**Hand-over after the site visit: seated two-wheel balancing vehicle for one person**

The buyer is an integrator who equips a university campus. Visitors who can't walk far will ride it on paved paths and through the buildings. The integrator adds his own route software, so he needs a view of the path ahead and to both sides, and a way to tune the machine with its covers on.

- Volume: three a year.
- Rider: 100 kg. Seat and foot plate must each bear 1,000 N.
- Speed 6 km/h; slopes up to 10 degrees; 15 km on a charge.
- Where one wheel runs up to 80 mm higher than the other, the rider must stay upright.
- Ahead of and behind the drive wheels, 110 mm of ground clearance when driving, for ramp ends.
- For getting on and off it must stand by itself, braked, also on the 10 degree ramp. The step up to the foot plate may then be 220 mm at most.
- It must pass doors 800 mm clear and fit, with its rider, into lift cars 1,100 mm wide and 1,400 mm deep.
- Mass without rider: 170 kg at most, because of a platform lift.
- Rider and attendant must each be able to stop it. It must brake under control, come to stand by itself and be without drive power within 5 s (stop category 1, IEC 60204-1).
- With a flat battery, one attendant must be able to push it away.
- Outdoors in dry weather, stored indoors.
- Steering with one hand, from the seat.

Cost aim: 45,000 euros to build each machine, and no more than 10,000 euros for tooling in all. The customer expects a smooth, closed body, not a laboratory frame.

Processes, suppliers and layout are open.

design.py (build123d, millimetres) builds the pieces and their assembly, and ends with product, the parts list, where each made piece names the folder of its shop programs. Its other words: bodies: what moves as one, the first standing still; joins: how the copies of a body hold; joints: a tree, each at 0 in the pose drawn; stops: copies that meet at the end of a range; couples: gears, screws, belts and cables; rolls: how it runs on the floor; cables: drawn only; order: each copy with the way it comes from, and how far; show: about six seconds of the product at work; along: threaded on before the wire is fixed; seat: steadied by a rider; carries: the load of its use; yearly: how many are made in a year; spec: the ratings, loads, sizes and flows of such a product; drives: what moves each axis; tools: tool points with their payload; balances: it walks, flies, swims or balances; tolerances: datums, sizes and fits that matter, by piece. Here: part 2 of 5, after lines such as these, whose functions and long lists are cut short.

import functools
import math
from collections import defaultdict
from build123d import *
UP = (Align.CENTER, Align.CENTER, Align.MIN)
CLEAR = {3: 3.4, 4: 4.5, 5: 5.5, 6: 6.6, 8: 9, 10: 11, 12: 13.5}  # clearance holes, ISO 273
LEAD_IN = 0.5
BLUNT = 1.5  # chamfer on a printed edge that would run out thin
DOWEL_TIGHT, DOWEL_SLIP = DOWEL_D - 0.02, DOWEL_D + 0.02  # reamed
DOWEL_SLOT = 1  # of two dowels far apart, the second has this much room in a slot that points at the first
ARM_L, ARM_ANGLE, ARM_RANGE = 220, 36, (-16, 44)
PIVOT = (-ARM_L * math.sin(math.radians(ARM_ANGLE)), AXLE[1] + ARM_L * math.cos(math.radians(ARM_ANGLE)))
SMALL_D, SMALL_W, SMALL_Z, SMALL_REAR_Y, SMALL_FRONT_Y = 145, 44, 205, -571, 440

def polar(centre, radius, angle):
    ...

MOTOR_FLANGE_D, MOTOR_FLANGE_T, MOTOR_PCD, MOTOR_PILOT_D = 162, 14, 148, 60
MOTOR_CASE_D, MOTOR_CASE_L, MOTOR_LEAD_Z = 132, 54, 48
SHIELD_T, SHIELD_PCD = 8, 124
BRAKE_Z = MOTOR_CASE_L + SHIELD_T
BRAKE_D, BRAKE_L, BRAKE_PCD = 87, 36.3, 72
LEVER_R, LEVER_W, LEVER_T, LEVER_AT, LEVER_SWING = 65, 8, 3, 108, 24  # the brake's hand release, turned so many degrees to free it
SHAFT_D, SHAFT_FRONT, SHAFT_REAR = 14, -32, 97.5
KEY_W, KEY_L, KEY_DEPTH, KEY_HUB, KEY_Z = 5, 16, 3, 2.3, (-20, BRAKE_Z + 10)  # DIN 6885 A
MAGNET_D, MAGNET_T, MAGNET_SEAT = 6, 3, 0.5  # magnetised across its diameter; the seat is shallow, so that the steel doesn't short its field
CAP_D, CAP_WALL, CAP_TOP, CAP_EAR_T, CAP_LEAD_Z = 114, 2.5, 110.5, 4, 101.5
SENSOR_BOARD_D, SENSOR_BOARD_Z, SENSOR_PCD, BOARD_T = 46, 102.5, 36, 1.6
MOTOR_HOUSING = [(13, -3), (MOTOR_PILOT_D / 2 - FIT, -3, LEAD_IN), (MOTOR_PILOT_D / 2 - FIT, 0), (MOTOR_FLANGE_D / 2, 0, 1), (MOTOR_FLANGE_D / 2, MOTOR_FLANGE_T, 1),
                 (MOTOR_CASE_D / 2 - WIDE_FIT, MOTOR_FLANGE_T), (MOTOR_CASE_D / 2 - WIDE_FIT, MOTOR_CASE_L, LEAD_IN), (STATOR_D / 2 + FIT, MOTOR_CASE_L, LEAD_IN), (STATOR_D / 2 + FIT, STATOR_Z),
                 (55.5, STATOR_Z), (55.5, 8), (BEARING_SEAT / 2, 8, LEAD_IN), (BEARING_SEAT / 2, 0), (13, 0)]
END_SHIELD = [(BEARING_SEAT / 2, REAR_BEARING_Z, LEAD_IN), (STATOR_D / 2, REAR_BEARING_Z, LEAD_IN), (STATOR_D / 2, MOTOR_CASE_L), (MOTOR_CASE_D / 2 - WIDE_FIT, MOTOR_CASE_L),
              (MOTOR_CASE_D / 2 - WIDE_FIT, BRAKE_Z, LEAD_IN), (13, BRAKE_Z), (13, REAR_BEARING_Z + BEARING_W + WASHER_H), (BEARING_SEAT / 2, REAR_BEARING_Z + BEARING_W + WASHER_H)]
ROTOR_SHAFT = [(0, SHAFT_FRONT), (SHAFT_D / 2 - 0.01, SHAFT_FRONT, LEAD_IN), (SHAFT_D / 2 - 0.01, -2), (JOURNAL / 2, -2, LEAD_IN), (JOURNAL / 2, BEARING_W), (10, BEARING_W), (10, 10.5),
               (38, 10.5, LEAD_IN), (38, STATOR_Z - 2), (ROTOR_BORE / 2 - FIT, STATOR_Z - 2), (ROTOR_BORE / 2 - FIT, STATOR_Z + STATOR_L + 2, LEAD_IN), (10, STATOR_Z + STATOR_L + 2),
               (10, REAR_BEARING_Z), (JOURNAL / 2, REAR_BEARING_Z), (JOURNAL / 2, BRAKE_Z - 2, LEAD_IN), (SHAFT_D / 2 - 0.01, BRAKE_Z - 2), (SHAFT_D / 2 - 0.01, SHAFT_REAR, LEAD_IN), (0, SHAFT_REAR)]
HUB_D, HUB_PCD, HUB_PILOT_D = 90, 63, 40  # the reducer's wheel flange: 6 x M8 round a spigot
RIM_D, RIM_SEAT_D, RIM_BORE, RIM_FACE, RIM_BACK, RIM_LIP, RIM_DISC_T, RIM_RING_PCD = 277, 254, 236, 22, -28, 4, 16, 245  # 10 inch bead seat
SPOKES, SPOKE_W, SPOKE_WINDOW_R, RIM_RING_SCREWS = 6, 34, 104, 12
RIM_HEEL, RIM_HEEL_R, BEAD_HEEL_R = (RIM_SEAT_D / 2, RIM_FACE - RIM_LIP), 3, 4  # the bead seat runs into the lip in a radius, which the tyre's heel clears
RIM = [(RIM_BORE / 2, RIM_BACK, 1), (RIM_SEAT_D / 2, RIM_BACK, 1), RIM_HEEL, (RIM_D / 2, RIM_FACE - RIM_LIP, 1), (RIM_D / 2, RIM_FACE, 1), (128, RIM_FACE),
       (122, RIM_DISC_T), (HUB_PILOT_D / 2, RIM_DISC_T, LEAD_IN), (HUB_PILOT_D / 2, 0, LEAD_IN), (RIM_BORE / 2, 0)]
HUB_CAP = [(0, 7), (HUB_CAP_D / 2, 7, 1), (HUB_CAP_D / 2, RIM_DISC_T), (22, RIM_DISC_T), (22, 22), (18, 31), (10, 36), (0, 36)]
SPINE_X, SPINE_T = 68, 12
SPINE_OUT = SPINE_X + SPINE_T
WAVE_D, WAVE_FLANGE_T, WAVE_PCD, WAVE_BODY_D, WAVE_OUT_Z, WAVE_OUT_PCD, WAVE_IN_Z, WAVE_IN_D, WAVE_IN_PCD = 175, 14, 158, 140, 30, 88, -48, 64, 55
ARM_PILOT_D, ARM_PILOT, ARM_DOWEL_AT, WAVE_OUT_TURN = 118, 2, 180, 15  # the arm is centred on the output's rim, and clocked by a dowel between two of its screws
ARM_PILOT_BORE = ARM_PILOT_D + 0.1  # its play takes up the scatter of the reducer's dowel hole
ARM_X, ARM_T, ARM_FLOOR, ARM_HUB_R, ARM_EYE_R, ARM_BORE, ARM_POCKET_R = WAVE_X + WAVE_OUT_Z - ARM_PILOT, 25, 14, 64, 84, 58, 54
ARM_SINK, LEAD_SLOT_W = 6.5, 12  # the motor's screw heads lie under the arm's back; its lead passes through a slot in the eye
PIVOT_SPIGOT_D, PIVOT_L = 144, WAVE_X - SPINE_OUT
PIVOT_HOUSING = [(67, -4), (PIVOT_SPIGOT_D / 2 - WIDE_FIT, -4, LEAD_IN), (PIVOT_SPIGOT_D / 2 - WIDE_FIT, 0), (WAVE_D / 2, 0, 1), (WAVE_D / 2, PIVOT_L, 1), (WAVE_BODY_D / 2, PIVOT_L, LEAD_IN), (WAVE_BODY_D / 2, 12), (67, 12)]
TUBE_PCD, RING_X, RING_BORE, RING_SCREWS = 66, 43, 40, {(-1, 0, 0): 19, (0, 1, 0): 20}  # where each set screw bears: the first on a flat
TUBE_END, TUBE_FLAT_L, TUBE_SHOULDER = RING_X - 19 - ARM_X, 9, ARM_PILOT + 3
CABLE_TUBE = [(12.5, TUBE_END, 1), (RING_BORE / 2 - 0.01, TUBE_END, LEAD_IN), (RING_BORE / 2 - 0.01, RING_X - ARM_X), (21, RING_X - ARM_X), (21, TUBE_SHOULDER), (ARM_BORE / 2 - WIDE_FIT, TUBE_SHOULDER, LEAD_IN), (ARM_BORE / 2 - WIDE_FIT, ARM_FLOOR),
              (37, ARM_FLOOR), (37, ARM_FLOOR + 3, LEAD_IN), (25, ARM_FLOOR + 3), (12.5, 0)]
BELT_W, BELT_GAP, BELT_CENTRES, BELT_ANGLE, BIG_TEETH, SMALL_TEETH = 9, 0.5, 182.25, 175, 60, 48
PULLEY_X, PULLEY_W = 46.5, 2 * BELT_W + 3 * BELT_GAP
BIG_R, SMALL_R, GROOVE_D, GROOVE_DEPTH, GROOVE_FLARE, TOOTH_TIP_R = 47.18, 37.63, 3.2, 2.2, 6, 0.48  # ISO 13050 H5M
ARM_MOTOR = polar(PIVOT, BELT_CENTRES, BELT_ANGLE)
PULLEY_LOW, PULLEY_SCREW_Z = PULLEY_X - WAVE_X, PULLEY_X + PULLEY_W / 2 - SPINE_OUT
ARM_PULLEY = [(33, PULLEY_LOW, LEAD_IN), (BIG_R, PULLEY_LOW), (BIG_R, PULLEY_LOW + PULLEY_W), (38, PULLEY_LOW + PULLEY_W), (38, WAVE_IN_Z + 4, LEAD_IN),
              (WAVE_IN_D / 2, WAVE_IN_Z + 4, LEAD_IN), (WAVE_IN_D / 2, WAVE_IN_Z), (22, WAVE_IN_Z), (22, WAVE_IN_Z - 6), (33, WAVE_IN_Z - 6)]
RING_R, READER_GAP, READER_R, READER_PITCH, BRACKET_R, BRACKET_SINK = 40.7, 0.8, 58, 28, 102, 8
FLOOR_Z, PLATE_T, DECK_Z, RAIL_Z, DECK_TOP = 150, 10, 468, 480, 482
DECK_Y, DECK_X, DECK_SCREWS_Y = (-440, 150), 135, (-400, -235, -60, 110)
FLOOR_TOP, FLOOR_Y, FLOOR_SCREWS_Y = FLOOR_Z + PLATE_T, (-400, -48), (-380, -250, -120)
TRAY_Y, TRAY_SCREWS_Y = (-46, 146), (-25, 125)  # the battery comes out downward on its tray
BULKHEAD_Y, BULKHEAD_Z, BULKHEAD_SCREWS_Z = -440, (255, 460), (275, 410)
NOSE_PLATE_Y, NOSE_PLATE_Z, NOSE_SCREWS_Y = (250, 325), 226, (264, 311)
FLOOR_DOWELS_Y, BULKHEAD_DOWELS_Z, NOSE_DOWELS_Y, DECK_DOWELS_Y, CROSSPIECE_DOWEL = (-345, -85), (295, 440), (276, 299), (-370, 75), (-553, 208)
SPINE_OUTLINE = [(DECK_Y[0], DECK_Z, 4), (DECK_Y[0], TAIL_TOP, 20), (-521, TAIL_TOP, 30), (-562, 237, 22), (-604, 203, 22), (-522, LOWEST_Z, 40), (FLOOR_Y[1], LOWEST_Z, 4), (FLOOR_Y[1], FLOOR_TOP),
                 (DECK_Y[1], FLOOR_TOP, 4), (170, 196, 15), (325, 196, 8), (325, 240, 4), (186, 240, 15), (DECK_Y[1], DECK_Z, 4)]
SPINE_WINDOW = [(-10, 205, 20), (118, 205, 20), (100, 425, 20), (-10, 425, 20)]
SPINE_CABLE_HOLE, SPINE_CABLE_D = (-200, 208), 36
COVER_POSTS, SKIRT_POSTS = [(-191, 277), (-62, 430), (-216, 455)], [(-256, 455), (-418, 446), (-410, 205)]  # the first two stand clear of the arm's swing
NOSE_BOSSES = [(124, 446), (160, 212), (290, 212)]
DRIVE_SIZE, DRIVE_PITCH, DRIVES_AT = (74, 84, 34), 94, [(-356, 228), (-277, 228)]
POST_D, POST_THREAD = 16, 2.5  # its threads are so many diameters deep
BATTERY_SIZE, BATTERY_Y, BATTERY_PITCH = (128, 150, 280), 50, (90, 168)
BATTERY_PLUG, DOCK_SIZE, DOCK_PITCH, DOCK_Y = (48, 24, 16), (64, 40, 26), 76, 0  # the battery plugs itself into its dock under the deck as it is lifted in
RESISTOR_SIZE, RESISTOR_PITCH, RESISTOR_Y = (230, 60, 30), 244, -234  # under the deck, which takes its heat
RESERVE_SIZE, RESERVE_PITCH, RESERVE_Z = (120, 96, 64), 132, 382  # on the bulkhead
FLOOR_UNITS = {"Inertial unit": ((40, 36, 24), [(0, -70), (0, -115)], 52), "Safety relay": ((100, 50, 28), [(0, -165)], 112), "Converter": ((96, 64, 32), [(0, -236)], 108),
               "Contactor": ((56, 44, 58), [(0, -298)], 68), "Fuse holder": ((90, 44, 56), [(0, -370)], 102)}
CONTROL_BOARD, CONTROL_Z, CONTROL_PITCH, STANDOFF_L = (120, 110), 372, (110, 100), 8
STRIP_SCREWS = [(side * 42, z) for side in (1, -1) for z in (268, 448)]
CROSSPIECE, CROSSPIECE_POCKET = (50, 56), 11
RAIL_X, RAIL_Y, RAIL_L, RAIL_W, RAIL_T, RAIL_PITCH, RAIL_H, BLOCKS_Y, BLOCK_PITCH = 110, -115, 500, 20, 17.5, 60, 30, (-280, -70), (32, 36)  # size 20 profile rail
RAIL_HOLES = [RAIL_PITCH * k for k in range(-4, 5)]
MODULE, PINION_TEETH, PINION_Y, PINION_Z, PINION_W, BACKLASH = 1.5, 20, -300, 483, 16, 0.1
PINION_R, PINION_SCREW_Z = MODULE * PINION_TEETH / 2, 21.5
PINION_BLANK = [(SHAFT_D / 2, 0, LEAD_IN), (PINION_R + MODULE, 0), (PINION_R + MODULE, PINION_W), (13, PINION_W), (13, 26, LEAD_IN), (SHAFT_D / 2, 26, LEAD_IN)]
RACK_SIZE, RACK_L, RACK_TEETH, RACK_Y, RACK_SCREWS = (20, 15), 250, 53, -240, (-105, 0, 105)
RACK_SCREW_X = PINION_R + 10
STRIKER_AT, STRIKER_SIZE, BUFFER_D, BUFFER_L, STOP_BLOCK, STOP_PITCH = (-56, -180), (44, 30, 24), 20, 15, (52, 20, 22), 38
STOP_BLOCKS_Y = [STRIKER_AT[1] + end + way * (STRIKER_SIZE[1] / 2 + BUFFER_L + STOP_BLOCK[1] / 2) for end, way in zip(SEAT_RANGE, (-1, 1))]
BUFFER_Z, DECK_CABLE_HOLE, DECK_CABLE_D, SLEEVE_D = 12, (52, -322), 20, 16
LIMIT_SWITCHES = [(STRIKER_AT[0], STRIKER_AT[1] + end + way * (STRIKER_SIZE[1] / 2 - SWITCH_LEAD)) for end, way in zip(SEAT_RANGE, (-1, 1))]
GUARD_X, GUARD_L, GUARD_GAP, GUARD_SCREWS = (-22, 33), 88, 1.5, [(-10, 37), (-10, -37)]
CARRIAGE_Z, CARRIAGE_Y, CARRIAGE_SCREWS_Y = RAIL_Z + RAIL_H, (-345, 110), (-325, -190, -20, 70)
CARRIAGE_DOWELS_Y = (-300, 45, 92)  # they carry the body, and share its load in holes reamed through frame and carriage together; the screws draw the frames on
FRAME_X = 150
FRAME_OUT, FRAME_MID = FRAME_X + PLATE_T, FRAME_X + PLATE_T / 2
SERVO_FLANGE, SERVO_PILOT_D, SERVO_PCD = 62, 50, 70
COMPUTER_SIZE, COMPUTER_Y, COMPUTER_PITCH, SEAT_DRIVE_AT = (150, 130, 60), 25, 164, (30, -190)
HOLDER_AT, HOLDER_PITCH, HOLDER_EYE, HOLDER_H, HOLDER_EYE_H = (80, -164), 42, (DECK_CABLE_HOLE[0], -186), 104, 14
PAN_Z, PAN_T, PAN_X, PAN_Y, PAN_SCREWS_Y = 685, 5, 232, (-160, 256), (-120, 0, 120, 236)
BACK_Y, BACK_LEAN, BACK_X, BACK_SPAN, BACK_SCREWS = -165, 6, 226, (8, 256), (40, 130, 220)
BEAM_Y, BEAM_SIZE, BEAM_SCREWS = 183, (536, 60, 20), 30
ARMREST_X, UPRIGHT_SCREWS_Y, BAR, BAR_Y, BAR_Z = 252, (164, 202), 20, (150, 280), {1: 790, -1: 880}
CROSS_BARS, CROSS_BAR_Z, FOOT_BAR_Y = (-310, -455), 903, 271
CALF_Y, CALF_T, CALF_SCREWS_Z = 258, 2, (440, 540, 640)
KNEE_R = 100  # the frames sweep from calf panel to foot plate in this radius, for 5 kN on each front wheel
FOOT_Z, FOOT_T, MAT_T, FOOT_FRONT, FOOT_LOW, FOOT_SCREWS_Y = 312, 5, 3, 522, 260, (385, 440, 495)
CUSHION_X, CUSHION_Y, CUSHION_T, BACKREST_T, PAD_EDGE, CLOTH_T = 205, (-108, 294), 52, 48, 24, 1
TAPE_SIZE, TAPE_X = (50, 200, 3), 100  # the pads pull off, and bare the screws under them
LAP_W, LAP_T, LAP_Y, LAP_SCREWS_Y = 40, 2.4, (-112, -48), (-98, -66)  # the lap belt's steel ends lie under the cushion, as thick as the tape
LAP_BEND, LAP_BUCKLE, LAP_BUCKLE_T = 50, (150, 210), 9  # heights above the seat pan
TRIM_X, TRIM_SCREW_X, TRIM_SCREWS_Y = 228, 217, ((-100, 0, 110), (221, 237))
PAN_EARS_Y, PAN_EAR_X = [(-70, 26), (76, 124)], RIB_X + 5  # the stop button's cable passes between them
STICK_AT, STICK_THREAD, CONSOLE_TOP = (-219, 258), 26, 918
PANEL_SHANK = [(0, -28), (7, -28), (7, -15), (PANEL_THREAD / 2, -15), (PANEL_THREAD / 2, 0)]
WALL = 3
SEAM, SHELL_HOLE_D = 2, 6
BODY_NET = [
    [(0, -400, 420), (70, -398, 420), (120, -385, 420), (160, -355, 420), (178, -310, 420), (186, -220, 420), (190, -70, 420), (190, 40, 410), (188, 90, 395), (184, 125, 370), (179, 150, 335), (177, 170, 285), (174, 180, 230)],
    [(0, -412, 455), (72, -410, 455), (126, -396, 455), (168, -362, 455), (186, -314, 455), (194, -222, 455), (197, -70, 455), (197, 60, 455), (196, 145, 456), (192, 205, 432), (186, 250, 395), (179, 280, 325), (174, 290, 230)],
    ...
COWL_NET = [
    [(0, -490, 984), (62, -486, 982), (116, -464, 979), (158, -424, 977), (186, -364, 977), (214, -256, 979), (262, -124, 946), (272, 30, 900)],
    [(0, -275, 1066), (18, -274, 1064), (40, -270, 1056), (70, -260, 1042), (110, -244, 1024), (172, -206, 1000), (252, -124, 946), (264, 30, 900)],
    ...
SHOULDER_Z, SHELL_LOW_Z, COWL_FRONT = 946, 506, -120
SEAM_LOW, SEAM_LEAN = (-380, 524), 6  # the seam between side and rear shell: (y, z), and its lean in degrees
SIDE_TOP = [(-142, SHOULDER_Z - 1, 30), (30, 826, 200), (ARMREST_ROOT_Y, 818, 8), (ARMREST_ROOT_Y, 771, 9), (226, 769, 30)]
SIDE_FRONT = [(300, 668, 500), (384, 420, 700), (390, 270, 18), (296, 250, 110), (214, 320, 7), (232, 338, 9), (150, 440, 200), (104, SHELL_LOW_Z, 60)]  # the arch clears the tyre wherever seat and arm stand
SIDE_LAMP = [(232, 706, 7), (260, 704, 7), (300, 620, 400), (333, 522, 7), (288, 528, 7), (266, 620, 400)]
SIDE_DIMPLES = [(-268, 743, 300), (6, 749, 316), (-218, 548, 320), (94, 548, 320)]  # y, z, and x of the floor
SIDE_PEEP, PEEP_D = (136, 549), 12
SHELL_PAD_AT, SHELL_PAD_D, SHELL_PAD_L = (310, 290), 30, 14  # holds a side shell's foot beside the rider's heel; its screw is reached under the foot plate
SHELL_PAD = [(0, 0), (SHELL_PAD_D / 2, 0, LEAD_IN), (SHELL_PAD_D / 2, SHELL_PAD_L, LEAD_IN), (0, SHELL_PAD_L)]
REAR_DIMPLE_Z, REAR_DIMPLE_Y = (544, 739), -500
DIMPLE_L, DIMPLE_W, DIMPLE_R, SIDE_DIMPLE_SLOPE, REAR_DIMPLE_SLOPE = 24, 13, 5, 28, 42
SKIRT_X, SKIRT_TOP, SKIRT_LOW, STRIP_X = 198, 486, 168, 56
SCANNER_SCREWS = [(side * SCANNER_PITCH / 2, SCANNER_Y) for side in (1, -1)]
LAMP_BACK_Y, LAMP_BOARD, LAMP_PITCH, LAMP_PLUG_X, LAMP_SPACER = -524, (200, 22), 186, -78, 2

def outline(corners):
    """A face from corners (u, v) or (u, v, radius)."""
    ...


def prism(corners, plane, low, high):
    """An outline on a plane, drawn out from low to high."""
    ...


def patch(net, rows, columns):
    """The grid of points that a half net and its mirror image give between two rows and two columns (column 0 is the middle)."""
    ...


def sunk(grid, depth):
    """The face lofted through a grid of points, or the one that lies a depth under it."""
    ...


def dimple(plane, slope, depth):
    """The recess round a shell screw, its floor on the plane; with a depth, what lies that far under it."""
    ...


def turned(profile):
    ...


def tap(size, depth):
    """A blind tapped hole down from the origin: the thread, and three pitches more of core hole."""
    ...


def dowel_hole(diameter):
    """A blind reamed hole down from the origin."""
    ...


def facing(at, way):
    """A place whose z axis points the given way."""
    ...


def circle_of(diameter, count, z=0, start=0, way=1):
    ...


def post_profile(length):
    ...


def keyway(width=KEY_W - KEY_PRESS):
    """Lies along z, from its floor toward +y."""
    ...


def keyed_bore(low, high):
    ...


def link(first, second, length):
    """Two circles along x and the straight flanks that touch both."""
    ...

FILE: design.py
@functools.cache
def make_key_switch():
    with BuildPart() as switch:
        add(turned([*PANEL_SHANK, (10, 0), (10, 4, 1), (0, 4)]))
        with Locations((0, 0, 4)):
            Box(2, 8, 16, mode=Mode.SUBTRACT)
    return switch.part


@functools.cache
def make_tape():
    with BuildPart() as tape:
        Box(*TAPE_SIZE, align=UP)
    return tape.part


@functools.cache
def make_lap_belt_half():
    """Stands on the seat pan. Its webbing comes up between the pads, and is drawn folded double and laid back toward the backrest."""
    back = lambda z: LAP_Y[0] - (z - LAP_BEND) * math.tan(math.radians(BACK_LEAN))
    front = lambda z: back(z) + LAP_T
    low, high = LAP_BUCKLE
    with BuildPart() as half:
        add(prism([(LAP_Y[1], 0), (LAP_Y[1], TAPE_SIZE[2]), (front(LAP_BEND), TAPE_SIZE[2]), (front(LAP_BEND), LAP_BEND), (front(low), low), (front(low) + LAP_BUCKLE_T, low),
                   (front(high) + LAP_BUCKLE_T, high), (back(high), high), (back(LAP_BEND), LAP_BEND), (back(LAP_BEND), 0)], Plane.YZ, -LAP_W / 2, LAP_W / 2))
        with Locations(*[(0, y, TAPE_SIZE[2]) for y in LAP_SCREWS_Y]):
            CounterSinkHole(CLEAR[5] / 2, 5.6, counter_sink_angle=90)
    return half.part


@functools.cache
def make_charge_socket():
    return turned([*PANEL_SHANK, (10, 0), (10, 5, 1), (6.5, 5), (6.5, -6), (0, -6)])


@functools.cache
def make_panel_nut(size):
    with BuildPart() as nut:
        with BuildSketch():
            RegularPolygon(size / 2 + 2, 6, major_radius=False)
        extrude(amount=4)
        Hole(size / 2)
    return nut.part


@functools.cache
def make_stick_base():
    with BuildPart() as base:
        add(turned([(0, -30), (12, -30), (12, -15), (STICK_THREAD / 2, -15), (STICK_THREAD / 2, 0), (19, 0), (19, 4, 1), (0, 4)]))
        Sphere(8.1, mode=Mode.SUBTRACT)
    return base.part


@functools.cache
def make_stick():
    with BuildPart() as stick:
        add(turned([(0, 0), (3, 0), (3, 22), (9, 28), (12, 48), (9, 56), (0, 58)]))
        Sphere(8)
    return stick.part


@functools.cache
def make_display():
    with BuildPart() as display:
        Box(96, 30, 64, align=UP)
        fillet(display.edges(), 3)
        with Locations((0, -15, 34)):
            Box(76, 1, 42, mode=Mode.SUBTRACT)
    return display.part


# ---------------------------------------------------------------- motor
@functools.cache
def make_motor_housing():
    with BuildPart() as housing:
        add(turned(MOTOR_HOUSING))
        with PolarLocations(MOTOR_PCD / 2, 12):
            Hole(3)  # M6: six are used from the front, six from behind
        with Locations(*circle_of(SHIELD_PCD, 6, MOTOR_CASE_L, 30)):
            add(tap(4, 10), mode=Mode.SUBTRACT)
        with Locations(facing((MOTOR_CASE_D / 2, 0, MOTOR_LEAD_Z), (1, 0, 0))):
            Hole(4, 14)  # power and Hall leads
    return housing.part


@functools.cache
def make_end_shield():
    with BuildPart() as shield:
        add(turned(END_SHIELD))
        with PolarLocations(SHIELD_PCD / 2, 6, 30):
            Hole(CLEAR[4] / 2)
        with PolarLocations(SHIELD_PCD / 2, 3, 60):
            Hole(2)  # M4, cap
        with PolarLocations(BRAKE_PCD / 2, 3, 90):
            Hole(2)  # M4, brake
    return shield.part


@functools.cache
def make_rotor_shaft():
    with BuildPart() as shaft:
        add(turned(ROTOR_SHAFT))
        with Locations(*[(0, 0, z) for z in KEY_Z]):
            add(keyway(), mode=Mode.SUBTRACT)
        with Locations((0, 0, SHAFT_REAR)):
            Hole(MAGNET_D / 2 + 0.05, MAGNET_SEAT)
    return shaft.part


@functools.cache
def make_motor_cap():
    inside, ceiling = CAP_D / 2 - CAP_WALL, CAP_TOP - CAP_WALL
    with BuildPart() as cap:
        with BuildSketch(Plane.XY.offset(BRAKE_Z)):
            with PolarLocations(SHIELD_PCD / 2 - 1.5, 3, 60):
                RectangleRounded(10, 14, 3)
        extrude(amount=CAP_EAR_T)
        add(turned([(inside, BRAKE_Z), (CAP_D / 2, BRAKE_Z), (CAP_D / 2, CAP_TOP, 3), (0, CAP_TOP), (0, ceiling), (inside, ceiling, 2)]))
        with PolarLocations(SHIELD_PCD / 2, 3, 60):
            Hole(CLEAR[4] / 2)
        with Locations(*circle_of(SENSOR_PCD, 2, SENSOR_BOARD_Z + BOARD_T, 90)):
            Cylinder(3.5, ceiling - SENSOR_BOARD_Z - BOARD_T, align=UP)
            Cylinder(0.85, 7, align=UP, mode=Mode.SUBTRACT)
        with Locations(facing((CAP_D / 2, 0, CAP_LEAD_Z), (1, 0, 0))):
            Hole(3, 8)  # encoder and brake cable
        with BuildSketch(Plane.XY.offset(BRAKE_Z)):
            Polygon((0, 0), polar((0, 0), CAP_D, LEVER_AT), polar((0, 0), CAP_D, LEVER_AT + LEVER_SWING), align=None)
            offset(amount=LEVER_W / 2 + 0.2)
        extrude(amount=LEVER_T + 1, mode=Mode.SUBTRACT)  # the brake's lever swings in this notch
    return cap.part


@functools.cache
def make_encoder_board():
    with BuildPart() as board:
        Cylinder(SENSOR_BOARD_D / 2, BOARD_T, align=UP)
        with GridLocations(0, SENSOR_PCD, 1, 2):
            Hole(1.25)
    return board.part


# ---------------------------------------------------------------- wheels
def spoke_window():
    """Between two spokes, along x."""
    half = math.pi / SPOKES
    tip = SPOKE_W / 2 / math.sin(half)
    reach = SPOKE_WINDOW_R - 6
    return outline([(tip, 0, 10), (reach, -(reach - tip) * math.tan(half), 9), (SPOKE_WINDOW_R + 1, 0, 80), (reach, (reach - tip) * math.tan(half), 9)])


@functools.cache
def make_rim():
    with BuildPart() as rim:
        add(turned(RIM))
        fillet(rim.edges().filter_by(GeomType.CIRCLE).sort_by_distance((RIM_HEEL[0], 0, RIM_HEEL[1]))[0], RIM_HEEL_R)
        with BuildSketch():
            with PolarLocations(0, SPOKES, 30):
                add(spoke_window())
        extrude(amount=RIM_DISC_T, mode=Mode.SUBTRACT)
        with Locations(*circle_of(HUB_PCD, 6, RIM_DISC_T)):
            CounterBoreHole(CLEAR[8] / 2, 7, 8.5)
        with Locations(*circle_of(RIM_RING_PCD, RIM_RING_SCREWS, RIM_BACK, 15, -1)):
            add(tap(4, 10), mode=Mode.SUBTRACT)
        with Locations(facing((*polar((0, 0), RIM_SEAT_D / 2, 30), -9), (*polar((0, 0), 1, 30), 0))):
            Hole(4.25, 12)  # for the tube's angled valve, which looks out through a window; tube and valve are not drawn
    return rim.part


@functools.cache
def make_rim_ring():
    with BuildPart() as ring:
        Cylinder(RIM_D / 2, RIM_LIP, align=UP)
        Hole(RIM_BORE / 2 - 3)
        with PolarLocations(RIM_RING_PCD / 2, RIM_RING_SCREWS, 15):
            Hole(CLEAR[4] / 2)
    return ring.part


@functools.cache
def make_hub_cap():
    with BuildPart() as cap:
        add(turned(HUB_CAP))
    return cap.part


# ---------------------------------------------------------------- arms
ARM_WINDOW = [(80, -20, 10), (132, -20, 10), (132, 20, 10), (80, 20, 10)]
LEAD_SLOT = [(110, -LEAD_SLOT_W / 2), (170, -LEAD_SLOT_W / 2), (170, LEAD_SLOT_W / 2), (110, LEAD_SLOT_W / 2)]


@functools.cache
def make_swing_arm():
    with BuildPart() as arm:
        with BuildSketch():
            add(link(ARM_HUB_R, ARM_EYE_R, ARM_L))
        extrude(amount=ARM_T)
        with BuildSketch(Plane.XY.offset(ARM_FLOOR)):
            add(outline([(-ARM_POCKET_R, -ARM_POCKET_R, ARM_POCKET_R), (136, -ARM_POCKET_R, 12), (136, ARM_POCKET_R, 12), (-ARM_POCKET_R, ARM_POCKET_R, ARM_POCKET_R)]))
        extrude(amount=ARM_T, mode=Mode.SUBTRACT)
        add(prism(ARM_WINDOW, Plane.XY, 0, ARM_T), mode=Mode.SUBTRACT)  # the wheel's cables pass here
        with Locations((0, 0, ARM_FLOOR)):
            CounterSinkHole(ARM_BORE / 2, ARM_BORE / 2 + LEAD_IN, counter_sink_angle=90)
        add(turned([(0, 0), (ARM_PILOT_BORE / 2 + LEAD_IN, 0), (ARM_PILOT_BORE / 2, LEAD_IN), (ARM_PILOT_BORE / 2, ARM_PILOT), (0, ARM_PILOT)]), mode=Mode.SUBTRACT)
        with PolarLocations(WAVE_OUT_PCD / 2, 12, WAVE_OUT_TURN):
            Hole(CLEAR[6] / 2)
        with PolarLocations(WAVE_OUT_PCD / 2, 1, ARM_DOWEL_AT):
            Hole(DOWEL_TIGHT / 2)
        with PolarLocations(TUBE_PCD / 2, 3, 60):
            Hole(1.5)  # M3
        with Locations((ARM_L, 0, ARM_T)):
            CounterSinkHole(MOTOR_CASE_D / 2, MOTOR_CASE_D / 2 + LEAD_IN, counter_sink_angle=90)
        with Locations((ARM_L, 0)):
            with Locations(*circle_of(MOTOR_PCD, 6, start=30, way=-1)):
                CounterBoreHole(CLEAR[6] / 2, 5.5, ARM_SINK)
        add(prism(LEAD_SLOT, Plane.XY, 0, ARM_T), mode=Mode.SUBTRACT)
    return arm.part


@functools.cache
def make_pivot_housing():
    with BuildPart() as housing:
        add(turned(PIVOT_HOUSING))
        with PolarLocations(WAVE_PCD / 2, 12):
            Hole(CLEAR[6] / 2)
    return housing.part


@functools.cache
def make_cable_tube():
    with BuildPart() as tube:
        add(turned(CABLE_TUBE))
        with PolarLocations(TUBE_PCD / 2, 3, 60):
            Hole(CLEAR[3] / 2)
        with Locations((-RING_SCREWS[-1, 0, 0], 0, TUBE_END)):
            Box(5, RING_BORE, TUBE_FLAT_L, align=(Align.MAX, Align.CENTER, Align.MIN), mode=Mode.SUBTRACT)
    return tube.part


def pulley_teeth():
    """Each groove has a round bottom, flared flanks and rounded tips."""
    flare = math.radians(GROOVE_FLARE)
    apex = BIG_R - GROOVE_DEPTH + GROOVE_D / 2 - GROOVE_D / 2 / math.sin(flare)
    mouth = GROOVE_FLARE - math.degrees(math.asin(apex / BIG_R * math.sin(flare)))
    groove = ((BIG_R, -mouth, TOOTH_TIP_R), (apex, 0, GROOVE_D / 2), (BIG_R, mouth, TOOTH_TIP_R))
    return outline([(*polar((0, 0), r, 360 * k / BIG_TEETH + turn), corner) for k in range(BIG_TEETH) for r, turn, corner in groove])


@functools.cache
def make_arm_pulley():
    with BuildPart() as pulley:
        add(turned(ARM_PULLEY))
        with BuildSketch(Plane.XY.offset(PULLEY_LOW)):
            Circle(BIG_R + 1)
            add(pulley_teeth(), mode=Mode.SUBTRACT)
        extrude(amount=PULLEY_W, mode=Mode.SUBTRACT)
        with PolarLocations(WAVE_IN_PCD / 2, 6):
            Hole(CLEAR[4] / 2)
    return pulley.part


@functools.cache
def make_reader_bracket():
    height = SPINE_X - RING_X
    with BuildPart() as bracket:
        with BuildSketch():
            add(outline([(READER_R - 6, -19), (BRACKET_R + 9, -19), (BRACKET_R + 9, 19), (READER_R - 6, 19)]))
        extrude(amount=height)
        with Locations((READER_R, 0, height)):
            with GridLocations(0, READER_PITCH, 1, 2):
                add(tap(3, 8), mode=Mode.SUBTRACT)
        with Locations((BRACKET_R, 0, height)):
            with GridLocations(0, 20, 1, 2):
                CounterBoreHole(CLEAR[4] / 2, 4, BRACKET_SINK)
    return bracket.part


# ---------------------------------------------------------------- chassis
def along_edges(floor, bulkhead, nose):
    """Where places along the edges of floor, bulkhead and scanner plate meet the side plate."""
    return [*[(y, FLOOR_Z + PLATE_T / 2) for y in floor], *[(BULKHEAD_Y + PLATE_T / 2 + 2, z) for z in bulkhead], *[(y, NOSE_PLATE_Z + PLATE_T / 2) for y in nose]]


SPINE_EDGE_SCREWS = along_edges(FLOOR_SCREWS_Y, BULKHEAD_SCREWS_Z, NOSE_SCREWS_Y)
SPINE_SLOT, *SPINE_DOWELS = [*along_edges(FLOOR_DOWELS_Y, BULKHEAD_DOWELS_Z, NOSE_DOWELS_Y), CROSSPIECE_DOWEL]
DRIVE_SCREWS = [(y, z + way * DRIVE_PITCH / 2) for y, z in DRIVES_AT for way in (1, -1)]
BRACKET_SCREWS = [(PIVOT[0] + way * 10, PIVOT[1] - BRACKET_R) for way in (1, -1)]
CROSSPIECE_PIN = (SMALL_REAR_Y + 16, SMALL_Z - 18)


@functools.cache
def make_side_plate():
    """x is forward and y up; both sides take the same plate."""
    with BuildPart() as plate:
        with BuildSketch():
            add(outline(SPINE_OUTLINE))
            add(outline(SPINE_WINDOW), mode=Mode.SUBTRACT)
            with Locations(ARM_MOTOR):  # slots, to tension the belt
                SlotCenterToCenter(4, MOTOR_PILOT_D + 0.4, rotation=BELT_ANGLE, mode=Mode.SUBTRACT)
                with PolarLocations(MOTOR_PCD / 2, 6, BELT_ANGLE, rotate=False):
                    SlotCenterToCenter(4, CLEAR[6], rotation=BELT_ANGLE, mode=Mode.SUBTRACT)
            with Locations(SPINE_SLOT):  # for the floor's rear dowel
                SlotCenterToCenter(DOWEL_SLOT, DOWEL_SLIP, mode=Mode.SUBTRACT)
        extrude(amount=SPINE_T)
        with Locations(PIVOT):
            Hole(PIVOT_SPIGOT_D / 2)
            with PolarLocations(WAVE_PCD / 2, 12):
                Hole(3)  # M6
        for spots, diameter in (([SPINE_CABLE_HOLE], SPINE_CABLE_D), ([*SPINE_EDGE_SCREWS, *COVER_POSTS, *SKIRT_POSTS, CROSSPIECE_PIN], CLEAR[5]), (SPINE_DOWELS, DOWEL_SLIP),
                                ([*DRIVE_SCREWS, *BRACKET_SCREWS, *NOSE_BOSSES], 4), ([(SMALL_REAR_Y, SMALL_Z)], 12.2)):
            with Locations(*spots):
                Hole(diameter / 2)
        with Locations(*[facing((y, DECK_Z, SPINE_T / 2), (0, 1, 0)) for y in DECK_SCREWS_Y]):
            add(tap(6, 16), mode=Mode.SUBTRACT)
        with Locations(*[facing((y, DECK_Z, SPINE_T / 2), (0, 1, 0)) for y in DECK_DOWELS_Y]):
            add(dowel_hole(DOWEL_TIGHT), mode=Mode.SUBTRACT)
        with Locations(*[facing((y, FLOOR_TOP, SPINE_T / 2), (0, -1, 0)) for y in TRAY_SCREWS_Y]):
            add(tap(5, 12), mode=Mode.SUBTRACT)
    return plate.part


def edge_taps(half_width, places):
    """Where screws or dowels enter both edges of a plate that lies between two others."""
    return [facing((side * half_width, y, PLATE_T / 2), (side, 0, 0)) for side in (1, -1) for y in places]


FLOOR_SCREWS = [(x + way * pitch / 2, y) for _, places, pitch in FLOOR_UNITS.values() for x, y in places for way in (1, -1)]
BATTERY_SCREWS = [(u * BATTERY_PITCH[0] / 2, BATTERY_Y + v * BATTERY_PITCH[1] / 2) for u in (1, -1) for v in (1, -1)]
TRAY_SCREWS = [(side * (SPINE_X + SPINE_T / 2), y) for side in (1, -1) for y in TRAY_SCREWS_Y]


@functools.cache
def make_floor_plate():
    with BuildPart() as plate:
        with Locations((0, sum(FLOOR_Y) / 2)):
            Box(2 * SPINE_X, FLOOR_Y[1] - FLOOR_Y[0], PLATE_T, align=UP)
        with Locations(*FLOOR_SCREWS):
            Hole(2)  # M4
        with Locations(*edge_taps(SPINE_X, FLOOR_SCREWS_Y)):
            add(tap(5, 11), mode=Mode.SUBTRACT)
        with Locations(*edge_taps(SPINE_X, FLOOR_DOWELS_Y)):
            add(dowel_hole(DOWEL_TIGHT), mode=Mode.SUBTRACT)
    return plate.part


@functools.cache
def make_battery_tray():
    with BuildPart() as tray:
        with BuildSketch():
            with Locations((0, sum(TRAY_Y) / 2)):
                RectangleRounded(2 * SPINE_OUT, TRAY_Y[1] - TRAY_Y[0], 4)
        extrude(amount=PLATE_T)
        with Locations(*BATTERY_SCREWS):
            Hole(3)  # M6
        with Locations(*TRAY_SCREWS):
            Hole(CLEAR[5] / 2)
    return tray.part


CONTROL_SCREWS = [(u * CONTROL_PITCH[0] / 2, CONTROL_Z + v * CONTROL_PITCH[1] / 2) for u in (1, -1) for v in (1, -1)]
RESERVE_SCREWS = [(0, RESERVE_Z + way * RESERVE_PITCH / 2) for way in (1, -1)]


@functools.cache
def make_bulkhead():
    """x is across and y up."""
    with BuildPart() as plate:
        with BuildSketch():
            with Locations((0, sum(BULKHEAD_Z) / 2)):
                Rectangle(2 * SPINE_X, BULKHEAD_Z[1] - BULKHEAD_Z[0])
            with Locations((0, 294)):
                SlotOverall(84, 26, mode=Mode.SUBTRACT)  # cable way
        extrude(amount=PLATE_T)
        with Locations(*CONTROL_SCREWS):
            Hole(1.5)  # M3
        with Locations(*STRIP_SCREWS, *RESERVE_SCREWS):
            Hole(2)  # M4
        with Locations(*edge_taps(SPINE_X, BULKHEAD_SCREWS_Z)):
            add(tap(5, 11), mode=Mode.SUBTRACT)
        with Locations(*edge_taps(SPINE_X, BULKHEAD_DOWELS_Z)):
            add(dowel_hole(DOWEL_TIGHT), mode=Mode.SUBTRACT)
    return plate.part


@functools.cache
def make_scanner_plate():
    with BuildPart() as plate:
        with Locations((0, sum(NOSE_PLATE_Y) / 2)):
            Box(2 * SPINE_X, NOSE_PLATE_Y[1] - NOSE_PLATE_Y[0], PLATE_T, align=UP)
        with Locations(*SCANNER_SCREWS):
            Hole(CLEAR[3] / 2)
        with Locations(*edge_taps(SPINE_X, NOSE_SCREWS_Y)):
            add(tap(5, 11), mode=Mode.SUBTRACT)
        with Locations(*edge_taps(SPINE_X, NOSE_DOWELS_Y)):
            add(dowel_hole(DOWEL_TIGHT), mode=Mode.SUBTRACT)
    return plate.part


@functools.cache
def make_rear_crosspiece():
    """About the rear axle; z points to the rear."""
    with BuildPart() as bar:
        with Locations((0, -4, -2)):
            Box(2 * SPINE_X, CROSSPIECE[1], CROSSPIECE[0])
        with BuildSketch(Plane.XY.offset(CROSSPIECE[0] / 2 - 2)):
            with Locations((0, -4)):
                with GridLocations(30, 0, 4, 1):
                    RectangleRounded(23, CROSSPIECE[1] - 16, 6)
        extrude(amount=-CROSSPIECE_POCKET, mode=Mode.SUBTRACT)
        for side in (1, -1):
            with Locations(facing((side * SPINE_X, 0, 0), (side, 0, 0))):
                add(tap(12, 30), mode=Mode.SUBTRACT)
            with Locations(facing((side * SPINE_X, CROSSPIECE_PIN[1] - SMALL_Z, SMALL_REAR_Y - CROSSPIECE_PIN[0]), (side, 0, 0))):
                add(tap(5, 11), mode=Mode.SUBTRACT)
            with Locations(facing((side * SPINE_X, CROSSPIECE_DOWEL[1] - SMALL_Z, SMALL_REAR_Y - CROSSPIECE_DOWEL[0]), (side, 0, 0))):
                add(dowel_hole(DOWEL_TIGHT), mode=Mode.SUBTRACT)
    return bar.part


def round_post(length, size):
    """A round post, tapped at both ends."""
    with BuildPart() as post:
        add(turned(post_profile(length)))
        with Locations((0, 0, length), facing((0, 0, 0), (0, 0, -1))):
            add(tap(size, POST_THREAD * size), mode=Mode.SUBTRACT)
    return post.part


POSTS = {"Skirt post": (SKIRT_X - WALL - SPINE_OUT, 5), "Upper shell post": (SIDE_DIMPLES[0][2] - WALL - FRAME_OUT, 5), "Lower shell post": (SIDE_DIMPLES[2][2] - WALL - FRAME_OUT, 5)}


@functools.cache
def make_skirt_post():
    return round_post(*POSTS["Skirt post"])


@functools.cache
def make_upper_shell_post():
    return round_post(*POSTS["Upper shell post"])


@functools.cache
def make_lower_shell_post():
    return round_post(*POSTS["Lower shell post"])


@functools.cache
def make_shell_pad():
    with BuildPart() as pad:
        add(turned(SHELL_PAD))
        Hole(2.5)  # M5
    return pad.part


STOP_SCREWS = [(STRIKER_AT[0] + way * STOP_PITCH / 2, y) for y in STOP_BLOCKS_Y for way in (1, -1)]
RAIL_SCREWS = [(side * RAIL_X, RAIL_Y + y) for side in (1, -1) for y in RAIL_HOLES]
DECK_SCREWS = [(side * (SPINE_X + SPINE_T / 2), y) for side in (1, -1) for y in DECK_SCREWS_Y]
DECK_DOWELS = [(side * (SPINE_X + SPINE_T / 2), y) for side in (1, -1) for y in DECK_DOWELS_Y]
UNDER_DECK_SCREWS = [spot for way in (1, -1) for spot in ((0, RESISTOR_Y + way * RESISTOR_PITCH / 2), (way * DOCK_PITCH / 2, DOCK_Y))]
DECK_WINDOWS = [[(-52, 30, 12), (52, 30, 12), (52, 128, 12), (-52, 128, 12)], [(-10, -100, 12), (54, -100, 12), (54, -30, 12), (-10, -30, 12)]]


@functools.cache
def make_deck():
    thick, seat = DECK_TOP - DECK_Z, RAIL_Z - DECK_Z
    with BuildPart() as deck:
        with BuildSketch():
            with Locations((0, sum(DECK_Y) / 2)):
                RectangleRounded(2 * DECK_X, DECK_Y[1] - DECK_Y[0], 10)
            for window in DECK_WINDOWS:
                add(outline(window), mode=Mode.SUBTRACT)
            with Locations(*DECK_DOWELS[1:]):  # one dowel places the deck, the other three keep it in line
                SlotCenterToCenter(DOWEL_SLOT, DOWEL_SLIP, rotation=90, mode=Mode.SUBTRACT)
        extrude(amount=thick)
        with Locations((RAIL_X - RAIL_W / 2 + 30, 0, seat), (RAIL_W / 2 - RAIL_X - 30, 0, seat)):
            Box(60, 1000, thick, align=UP, mode=Mode.SUBTRACT)  # rail seats with their shoulders
        with Locations(*RAIL_SCREWS, *[(RACK_SCREW_X, RACK_Y + y) for y in RACK_SCREWS], *STOP_SCREWS):
            Hole(2.5)  # M5
        with Locations(*[(x, y, thick) for x, y in DECK_SCREWS]):
            CounterBoreHole(CLEAR[6] / 2, 5.5, 7)
        with Locations(*LIMIT_SWITCHES):
            Hole(4)  # M8 x 1
        with Locations(*UNDER_DECK_SCREWS):
            Hole(2)  # M4
        with Locations(DECK_DOWELS[0]):
            Hole(DOWEL_SLIP / 2)
        with Locations(DECK_CABLE_HOLE):
            Hole(DECK_CABLE_D / 2)
    return deck.part


@functools.cache
def make_rack():
    """Along y, its pitch line on x = 0, its teeth toward -x."""
    pitch, lean = math.pi * MODULE, math.tan(math.radians(20))
    gap = pitch / 4 + BACKLASH / 2
    with BuildPart() as rack:
        with Locations((RACK_SIZE[0] / 2 - MODULE, 0)):
            Box(RACK_SIZE[0], RACK_L, RACK_SIZE[1], align=UP)
        with BuildSketch():
            with GridLocations(0, pitch, 1, RACK_TEETH):
                add(outline([(x, side * (gap - x * lean)) for x, side in ((-MODULE, 1), (-MODULE, -1), (1.25 * MODULE, -1), (1.25 * MODULE, 1))]))
        extrude(amount=RACK_SIZE[1], mode=Mode.SUBTRACT)
        with Locations(*[(RACK_SCREW_X - PINION_R, y, RACK_SIZE[1]) for y in RACK_SCREWS]):
            CounterBoreHole(CLEAR[5] / 2, 5, 5.5)
    return rack.part


@functools.cache
def make_pinion():
    base, root, tip = PINION_R * math.cos(math.radians(20)), PINION_R - 1.25 * MODULE, PINION_R + MODULE
    involute = lambda r: math.degrees(math.tan(math.acos(base / r)) - math.acos(base / r))
    half = lambda r: 90 / PINION_TEETH - math.degrees(BACKLASH / 2 / PINION_R) + involute(PINION_R) - involute(max(r, base))
    flank = [root, *(base + (tip + 0.3 - base) * k / 4 for k in range(5))]
    with BuildPart() as pinion:
        add(turned(PINION_BLANK))
        with BuildSketch():
            with PolarLocations(0, PINION_TEETH):
                add(outline([polar((0, 0), r, half(r)) for r in flank] + [polar((0, 0), r, 360 / PINION_TEETH - half(r)) for r in flank[::-1]]))
        extrude(amount=PINION_W, mode=Mode.SUBTRACT)
        add(keyed_bore(0, 26), mode=Mode.SUBTRACT)
        with Locations(facing((0, -13, PINION_SCREW_Z), (0, -1, 0))):
            Hole(2, 8)  # M4 set screw
    return pinion.part


@functools.cache
def make_stop_block():
    """Its buffer looks along +y."""
    with BuildPart() as block:
        Box(*STOP_BLOCK, align=UP)
        with Locations((0, 0, STOP_BLOCK[2])):
            with GridLocations(STOP_PITCH, 0, 2, 1):
                CounterBoreHole(CLEAR[5] / 2, 4.75, 8)
        with Locations(facing((0, 0, BUFFER_Z), (0, 1, 0))):
            Hole(3)  # M6, buffer
    return block.part


# ---------------------------------------------------------------- sliding body
@functools.cache
def make_striker():
    with BuildPart() as block:
        Box(*STRIKER_SIZE, align=UP)
        with Locations((0, 0, STRIKER_SIZE[2])):
            with GridLocations(26, 0, 2, 1):
                add(tap(6, 13), mode=Mode.SUBTRACT)
    return block.part


@functools.cache
def make_pinion_guard():
    """Hangs from z = 0 round the pinion, and straddles the rack's teeth."""
    height, width = CARRIAGE_Z - DECK_TOP - GUARD_GAP, GUARD_X[1] - GUARD_X[0]
    with BuildPart() as guard:
        with BuildSketch():
            with Locations((sum(GUARD_X) / 2, 0)):
                RectangleRounded(width, GUARD_L, 5)
            Circle(PINION_R + MODULE + 2, mode=Mode.SUBTRACT)
        extrude(amount=-height)
        with Locations((PINION_R - MODULE - GUARD_GAP, 0, -height)):
            Box(width, GUARD_L, RACK_SIZE[1], align=(Align.MIN, Align.CENTER, Align.MIN), mode=Mode.SUBTRACT)
        with Locations(*[facing((*spot, -height), (0, 0, -1)) for spot in GUARD_SCREWS]):
            CounterBoreHole(CLEAR[4] / 2, 3.8, height - 5)
    return guard.part

BLOCK_SCREWS = [(side * RAIL_X + u * BLOCK_PITCH[0] / 2, y + v * BLOCK_PITCH[1] / 2) for side in (1, -1) for y in BLOCKS_Y for u in (1, -1) for v in (1, -1)]
STRIKER_SCREWS = [(STRIKER_AT[0] + way * 13, STRIKER_AT[1]) for way in (1, -1)]
CARRIAGE_UNIT_SCREWS = [(way * COMPUTER_PITCH / 2, COMPUTER_Y) for way in (1, -1)] + [(SEAT_DRIVE_AT[0], SEAT_DRIVE_AT[1] + way * DRIVE_PITCH / 2) for way in (1, -1)]
HOLDER_SCREWS = [(HOLDER_AT[0], HOLDER_AT[1] + way * HOLDER_PITCH / 2) for way in (1, -1)]


@functools.cache
def make_carriage():
    rear, front = CARRIAGE_Y
    with BuildPart() as plate:
        with BuildSketch():
            add(outline([(-FRAME_X, rear), (37, rear, 3), (37, -262, 12), (78, -262, 12), (78, rear, 3), (FRAME_X, rear), (FRAME_X, front), (-FRAME_X, front)]))  # the notch passes the cables
            with Locations((0, COMPUTER_Y)):
                RectangleRounded(120, 100, 15, mode=Mode.SUBTRACT)
            with Locations((0, -90)):
                RectangleRounded(130, 60, 15, mode=Mode.SUBTRACT)
        extrude(amount=PLATE_T)
        with Locations((0, PINION_Y)):
            Hole(SERVO_PILOT_D / 2)
            with PolarLocations(SERVO_PCD / 2, 4, 45):
                Hole(2.5)  # M5
            with Locations(*GUARD_SCREWS):
                Hole(2)  # M4
        for spots, diameter in ((BLOCK_SCREWS, CLEAR[5]), (STRIKER_SCREWS, CLEAR[6]), ([*CARRIAGE_UNIT_SCREWS, *HOLDER_SCREWS], 4)):
            with Locations(*spots):
                Hole(diameter / 2)
        with Locations(*edge_taps(FRAME_X, CARRIAGE_SCREWS_Y)):
            add(tap(5, 12), mode=Mode.SUBTRACT)
        with Locations(*edge_taps(FRAME_X, CARRIAGE_DOWELS_Y)):
            add(dowel_hole(DOWEL_TIGHT), mode=Mode.SUBTRACT)
    return plate.part


@functools.cache
def make_cable_holder():
    """Holds the sleeve of the seat's cables upright where it comes down to the carriage."""
    reach = Vector(HOLDER_AT) - Vector(HOLDER_EYE)
    with BuildPart() as holder:
        with BuildSketch():
            with Locations(HOLDER_AT):
                RectangleRounded(20, HOLDER_PITCH + 14, 5)
        extrude(amount=5)
        with Locations(HOLDER_AT):
            Cylinder(9, HOLDER_H, align=UP)
        with BuildSketch(Plane((*HOLDER_EYE, HOLDER_H), x_dir=reach)):
            add(link(SLEEVE_D / 2 + 4, 9, reach.length))
        extrude(amount=-HOLDER_EYE_H)
        with Locations((*HOLDER_EYE, HOLDER_H)):
            CounterSinkHole(SLEEVE_D / 2, SLEEVE_D / 2 + 2, counter_sink_angle=60)
        with Locations(*HOLDER_SCREWS):
            Hole(CLEAR[4] / 2, 5)
    return holder.part


def up_the_back(distance):
    return polar((BACK_Y, PAN_Z), distance, 90 + BACK_LEAN)


CROSS_BAR_SPOTS = [*[(y, CROSS_BAR_Z) for y in CROSS_BARS], (FOOT_BAR_Y, FOOT_Z - BAR / 2)]


@functools.cache
def make_seat_frame():
    """x is forward and y up; both sides take the same frame."""
    rear, tab, beam = -480, REAR_DIMPLE_Y + WALL, BEAM_SIZE[1] / 2
    tabs = [corner for z in REAR_DIMPLE_Z[::-1] for corner in ((rear, z + 20, 5), (tab, z + 6), (tab, z - 6), (rear, z - 20, 5))]
    foot = [(108, 505, 30), (218, 322, 60), (296, 256, 110), (400, 256, 20), (418, 186, 20), (462, 186, 20), (480, 262, 15), (FOOT_FRONT - FOOT_T - 1, 262, 4), (FOOT_FRONT - FOOT_T - 1, FOOT_Z, 6),
            (CALF_Y, FOOT_Z, KNEE_R)]
    top = [(CALF_Y, PAN_Z), (BEAM_Y + beam + 0.2, PAN_Z), (BEAM_Y + beam + 0.2, PAN_Z - BEAM_SIZE[2]), (BEAM_Y - beam - 0.2, PAN_Z - BEAM_SIZE[2]), (BEAM_Y - beam - 0.2, PAN_Z), (BACK_Y, PAN_Z), (*up_the_back(240), 5), (rear, 920, 10)]
    windows = [[(-452, 575, 20), (-215, 575, 20), (-215, 690, 20), (-300, 715, 20), (-300, 882, 20), (-452, 882, 20)], [(-185, 572, 15), (70, 572, 15), (70, 652, 15), (-185, 652, 15)],
               [(135, 550, 20), (215, 500, 15), (215, 620, 20), (135, 620, 20)]]
    middle = PLATE_T / 2
    with BuildPart() as frame:
        with BuildSketch():
            add(outline([*tabs, (rear + 14, 505, 10), *foot, *top]))
            for window in windows:
                add(outline(window), mode=Mode.SUBTRACT)
        extrude(amount=PLATE_T)
        posts = [SIDE_DIMPLES[k][:2] for k in (0, 2, 3)]
        for spots, diameter in (([*[(y, CARRIAGE_Z + middle) for y in CARRIAGE_SCREWS_Y], *posts, SHELL_PAD_AT], CLEAR[5]), ([(y, CARRIAGE_Z + middle) for y in CARRIAGE_DOWELS_Y], DOWEL_SLIP),
                                (CROSS_BAR_SPOTS, CLEAR[6]), ([(SMALL_FRONT_Y, SMALL_Z)], 12.2)):
            with Locations(*spots):
                Hole(diameter / 2)
        with Locations(*[facing((y, PAN_Z, middle), (0, 1, 0)) for y in (*PAN_SCREWS_Y, *LAP_SCREWS_Y)], *[facing((BEAM_Y + way * BEAM_SCREWS / 2, PAN_Z - BEAM_SIZE[2], middle), (0, 1, 0)) for way in (1, -1)],
                       *[facing((*up_the_back(s), middle), (*polar((0, 0), 1, BACK_LEAN), 0)) for s in BACK_SCREWS], *[facing((tab, z, middle), (-1, 0, 0)) for z in REAR_DIMPLE_Z]):
            add(tap(5, 13), mode=Mode.SUBTRACT)
        with Locations(*[facing((CALF_Y, z, middle), (1, 0, 0)) for z in CALF_SCREWS_Z], *[facing((y, FOOT_Z, middle), (0, 1, 0)) for y in FOOT_SCREWS_Y]):
            add(tap(4, 12), mode=Mode.SUBTRACT)
    return frame.part


@functools.cache
def make_cross_bar():
    with BuildPart() as bar:
        Box(2 * FRAME_X, BAR, BAR)
        with Locations(facing((FRAME_X, 0, 0), (1, 0, 0)), facing((-FRAME_X, 0, 0), (-1, 0, 0))):
            add(tap(6, 13), mode=Mode.SUBTRACT)
        Hole(2.5)  # M5, switch panel or foot plate
    return bar.part


@functools.cache
def make_armrest_beam():
    with BuildPart() as beam:
        Box(*BEAM_SIZE, align=UP)
        with Locations((0, 0, BEAM_SIZE[2])):
            with GridLocations(2 * FRAME_MID, BEAM_SCREWS, 2, 2):
                CounterBoreHole(CLEAR[5] / 2, 5, 6)
        with Locations(*[(side * ARMREST_X, y - BEAM_Y) for side in (1, -1) for y in UPRIGHT_SCREWS_Y]):
            Hole(CLEAR[8] / 2)
    return beam.part


def upright(side):
    height = BAR_Z[side] - PAN_Z
    with BuildPart() as bar:
        Box(BAR, BEAM_SIZE[1], height, align=UP)
        with Locations(*[facing((0, y - BEAM_Y, z), (0, 0, way)) for y in UPRIGHT_SCREWS_Y for z, way in ((0, -1), (height, 1))]):
            add(tap(8, 18), mode=Mode.SUBTRACT)
    return bar.part


@functools.cache
def make_right_armrest_upright():
    return upright(1)


@functools.cache
def make_left_armrest_upright():
    return upright(-1)


@functools.cache
def make_armrest_bar():
    with BuildPart() as bar:
        with Locations((0, sum(BAR_Y) / 2)):
            Box(BAR, BAR_Y[1] - BAR_Y[0], BAR, align=UP)
        with Locations(*[(0, y, BAR) for y in UPRIGHT_SCREWS_Y]):
            CounterBoreHole(CLEAR[8] / 2, 7, 8.5)
    return bar.part


PAN_SCREWS = [(side * FRAME_MID, y) for side in (1, -1) for y in PAN_SCREWS_Y]
LAP_SCREWS = [(side * FRAME_MID, y) for side in (1, -1) for y in LAP_SCREWS_Y]


@functools.cache
def make_seat_pan():
    rear, front = PAN_Y
    ears = [corner for first, last in PAN_EARS_Y for corner in ((PAN_X, first, 12), (PAN_EAR_X, first, 12), (PAN_EAR_X, last, 12), (PAN_X, last, 12))]
    with BuildPart() as pan:
        with BuildSketch():
            add(outline([(-PAN_X, rear, 12), (PAN_X, rear, 12), *ears, (PAN_X, front, 12), (-PAN_X, front, 12)]))
        extrude(amount=PAN_T)
        with Locations(*LAP_SCREWS):
            Hole(CLEAR[5] / 2)
        with Locations(*[(x, y, PAN_T) for x, y in PAN_SCREWS]):
            CounterSinkHole(CLEAR[5] / 2, 5.6, counter_sink_angle=90)
        with Locations(*[(side * TRIM_SCREW_X, y) for side in (1, -1) for row in TRIM_SCREWS_Y for y in row]):
            Hole(2)  # M4
    return pan.part


@functools.cache
def make_back_plate():
    with BuildPart() as plate:
        with BuildSketch():
            with Locations((0, sum(BACK_SPAN) / 2)):
                RectangleRounded(2 * BACK_X, BACK_SPAN[1] - BACK_SPAN[0], 6)
        extrude(amount=PAN_T)
        with Locations(*[(side * FRAME_MID, s, PAN_T) for side in (1, -1) for s in BACK_SCREWS]):
            CounterSinkHole(CLEAR[5] / 2, 5.6, counter_sink_angle=90)
    return plate.part


@functools.cache
def make_calf_panel():
    half = [(FRAME_X - 0.5, FOOT_Z + FOOT_T, 3), (FRAME_X - 0.5, FOOT_Z + KNEE_R, 2), (176, FOOT_Z + KNEE_R, 3), (184, 490, 20), (250, 530, 20), (250, 620, 40), (232, PAN_Z + PAN_T - 1, 6)]
    with BuildPart() as panel:
        with BuildSketch():
            add(outline(half + [(-x, z, r) for x, z, r in half[::-1]]))
        extrude(amount=CALF_T)
        with Locations(*[(side * FRAME_MID, z) for side in (1, -1) for z in CALF_SCREWS_Z]):
            Hole(CLEAR[4] / 2)
    return panel.part


FOOT_REAR, FOOT_BEND_R, FOOT_X = CALF_Y + 0.5, 6, FRAME_OUT + 3
FOOT_NOTCHES = [[(side * x, y) for x, y in ((FRAME_X - 0.5, CALF_Y), (FOOT_X + 1, CALF_Y), (FOOT_X + 1, CALF_Y + KNEE_R), (FRAME_X - 0.5, CALF_Y + KNEE_R))] for side in (1, -1)]


@functools.cache
def make_foot_plate():
    with BuildPart() as plate:
        add(prism([(FOOT_REAR, 0), (FOOT_FRONT - FOOT_T, 0, FOOT_BEND_R), (FOOT_FRONT - FOOT_T, FOOT_LOW - FOOT_Z), (FOOT_FRONT, FOOT_LOW - FOOT_Z), (FOOT_FRONT, FOOT_T, FOOT_BEND_R + FOOT_T), (FOOT_REAR, FOOT_T)],
                  Plane.YZ, -FOOT_X, FOOT_X))
        for notch in FOOT_NOTCHES:
            add(prism(notch, Plane.XY, 0, FOOT_T), mode=Mode.SUBTRACT)
        with Locations(*[(side * FRAME_MID, y) for side in (1, -1) for y in FOOT_SCREWS_Y]):
            Hole(CLEAR[4] / 2)
        with Locations((0, FOOT_BAR_Y)):
            Hole(CLEAR[5] / 2)
    return plate.part


@functools.cache
def make_foot_mat():
    with BuildPart() as mat:
        with BuildSketch():
            with Locations((0, (FOOT_BAR_Y + FOOT_FRONT) / 2)):
                RectangleRounded(2 * FRAME_X - 6, FOOT_FRONT - FOOT_BAR_Y - 18, 12)
        extrude(amount=MAT_T)
    return mat.part


PADS = {"Seat cushion": (CUSHION_Y, CUSHION_T), "Backrest": ((BACK_SPAN[0] + 8, BACK_SPAN[1]), BACKREST_T)}


def pad(name, inset):
    """A round-edged pad on z = 0, so far under the face of its cover."""
    (rear, front), thick = PADS[name]
    with BuildPart() as foam:
        with BuildSketch():
            with Locations((0, (rear + front) / 2)):
                RectangleRounded(2 * (CUSHION_X - inset), front - rear - 2 * inset, 45 - inset)
        extrude(amount=thick - inset)
        fillet(foam.edges().group_by(Axis.Z)[-1], PAD_EDGE + CLOTH_T - inset)
    return foam.part


@functools.cache
def make_seat_cushion():
    return pad("Seat cushion", CLOTH_T)


@functools.cache
def make_backrest():
    return pad("Backrest", CLOTH_T)


@functools.cache
def make_seat_cushion_cover():
    return pad("Seat cushion", 0) - make_seat_cushion()


@functools.cache
def make_backrest_cover():
    return pad("Backrest", 0) - make_backrest()


@functools.cache
def make_control_board():
    with BuildPart() as board:
        with BuildSketch():
            RectangleRounded(*CONTROL_BOARD, 3)
        extrude(amount=BOARD_T)
        with GridLocations(*CONTROL_PITCH, 2, 2):
            Hole(1.6)
    return board.part


@functools.cache
def make_lamp_board():
    with BuildPart() as board:
        with BuildSketch():
            RectangleRounded(*LAMP_BOARD, 3)
        extrude(amount=BOARD_T)
        with GridLocations(LAMP_PITCH, 0, 2, 1):
            Hole(1.6)
    return board.part


# ---------------------------------------------------------------- shells
def seam_y(z):
    return SEAM_LOW[0] - (z - SEAM_LOW[1]) * math.tan(math.radians(SEAM_LEAN))


SIDE_OUTLINE = [(seam_y(SHOULDER_Z - 1) + SEAM / 2, SHOULDER_Z - 1, 3), *SIDE_TOP, *SIDE_FRONT, (seam_y(SHELL_LOW_Z) + SEAM / 2, SHELL_LOW_Z, 3)]


@functools.cache
def side_form(depth):
    """All that lies inboard of the right flank's skin, or of the face a depth under it."""
    return Solid.extrude(sunk(patch(BODY_NET, (0, 10), (3, 12)), depth), (-400 - depth, 0, 0))


def side_dimples(depth):
    return [dimple(Plane.YZ.offset(x).shift_origin((x, y, z)), SIDE_DIMPLE_SLOPE, depth) for y, z, x in SIDE_DIMPLES]


@functools.cache
def make_right_side_shell():
    with BuildPart() as shell:
        add(prism(SIDE_OUTLINE, Plane.YZ, 120, 350))
        add(side_form(0).cut(*side_dimples(0)), mode=Mode.INTERSECT)
        add(side_form(WALL).cut(*side_dimples(WALL)), mode=Mode.SUBTRACT)
        add(prism(SIDE_LAMP, Plane.YZ, 120, 350), mode=Mode.SUBTRACT)
        with BuildSketch(Plane.YZ):
            with Locations(*[(y, z) for y, z, _ in SIDE_DIMPLES]):
                Circle(SHELL_HOLE_D / 2)
            with Locations(SIDE_PEEP):
                Circle(PEEP_D / 2)
        extrude(amount=350, mode=Mode.SUBTRACT)
    return shell.part


def mirrored(piece):
    with BuildPart() as other:
        add(piece)
        mirror(about=Plane.YZ, mode=Mode.REPLACE)
    return other.part


@functools.cache
def make_left_side_shell():
    return mirrored(make_right_side_shell())


@functools.cache
def make_right_side_insert():
    with BuildPart() as insert:
        with BuildSketch(Plane.YZ.offset(120)):
            add(outline(SIDE_LAMP))
            offset(amount=-0.1)
        extrude(amount=230)
        add(side_form(0), mode=Mode.INTERSECT)
        add(side_form(WALL), mode=Mode.SUBTRACT)
        back = insert.faces().filter_by(GeomType.BSPLINE).sort_by(Axis.X)[0]
        chamfer(back.edges(), BLUNT)  # it also takes the glue
    return insert.part


@functools.cache
def make_left_side_insert():
    return mirrored(make_right_side_insert())


REARWARD = (0, *polar((0, 0), -1, SEAM_LEAN))
REAR_DIMPLES = [(side * FRAME_MID, z) for side in (1, -1) for z in REAR_DIMPLE_Z]


@functools.cache
def rear_form(depth):
    return Solid.extrude(sunk(patch(BODY_NET + [COWL_NET[0] + BODY_NET[-1][8:]], (2.5, 10), (-4.5, 4.5)), depth), Vector(REARWARD) * (-300 - depth))


def rear_dimples(depth):
    return [dimple(Plane.XZ.offset(-REAR_DIMPLE_Y).shift_origin((x, REAR_DIMPLE_Y, z)), REAR_DIMPLE_SLOPE, depth) for x, z in REAR_DIMPLES]
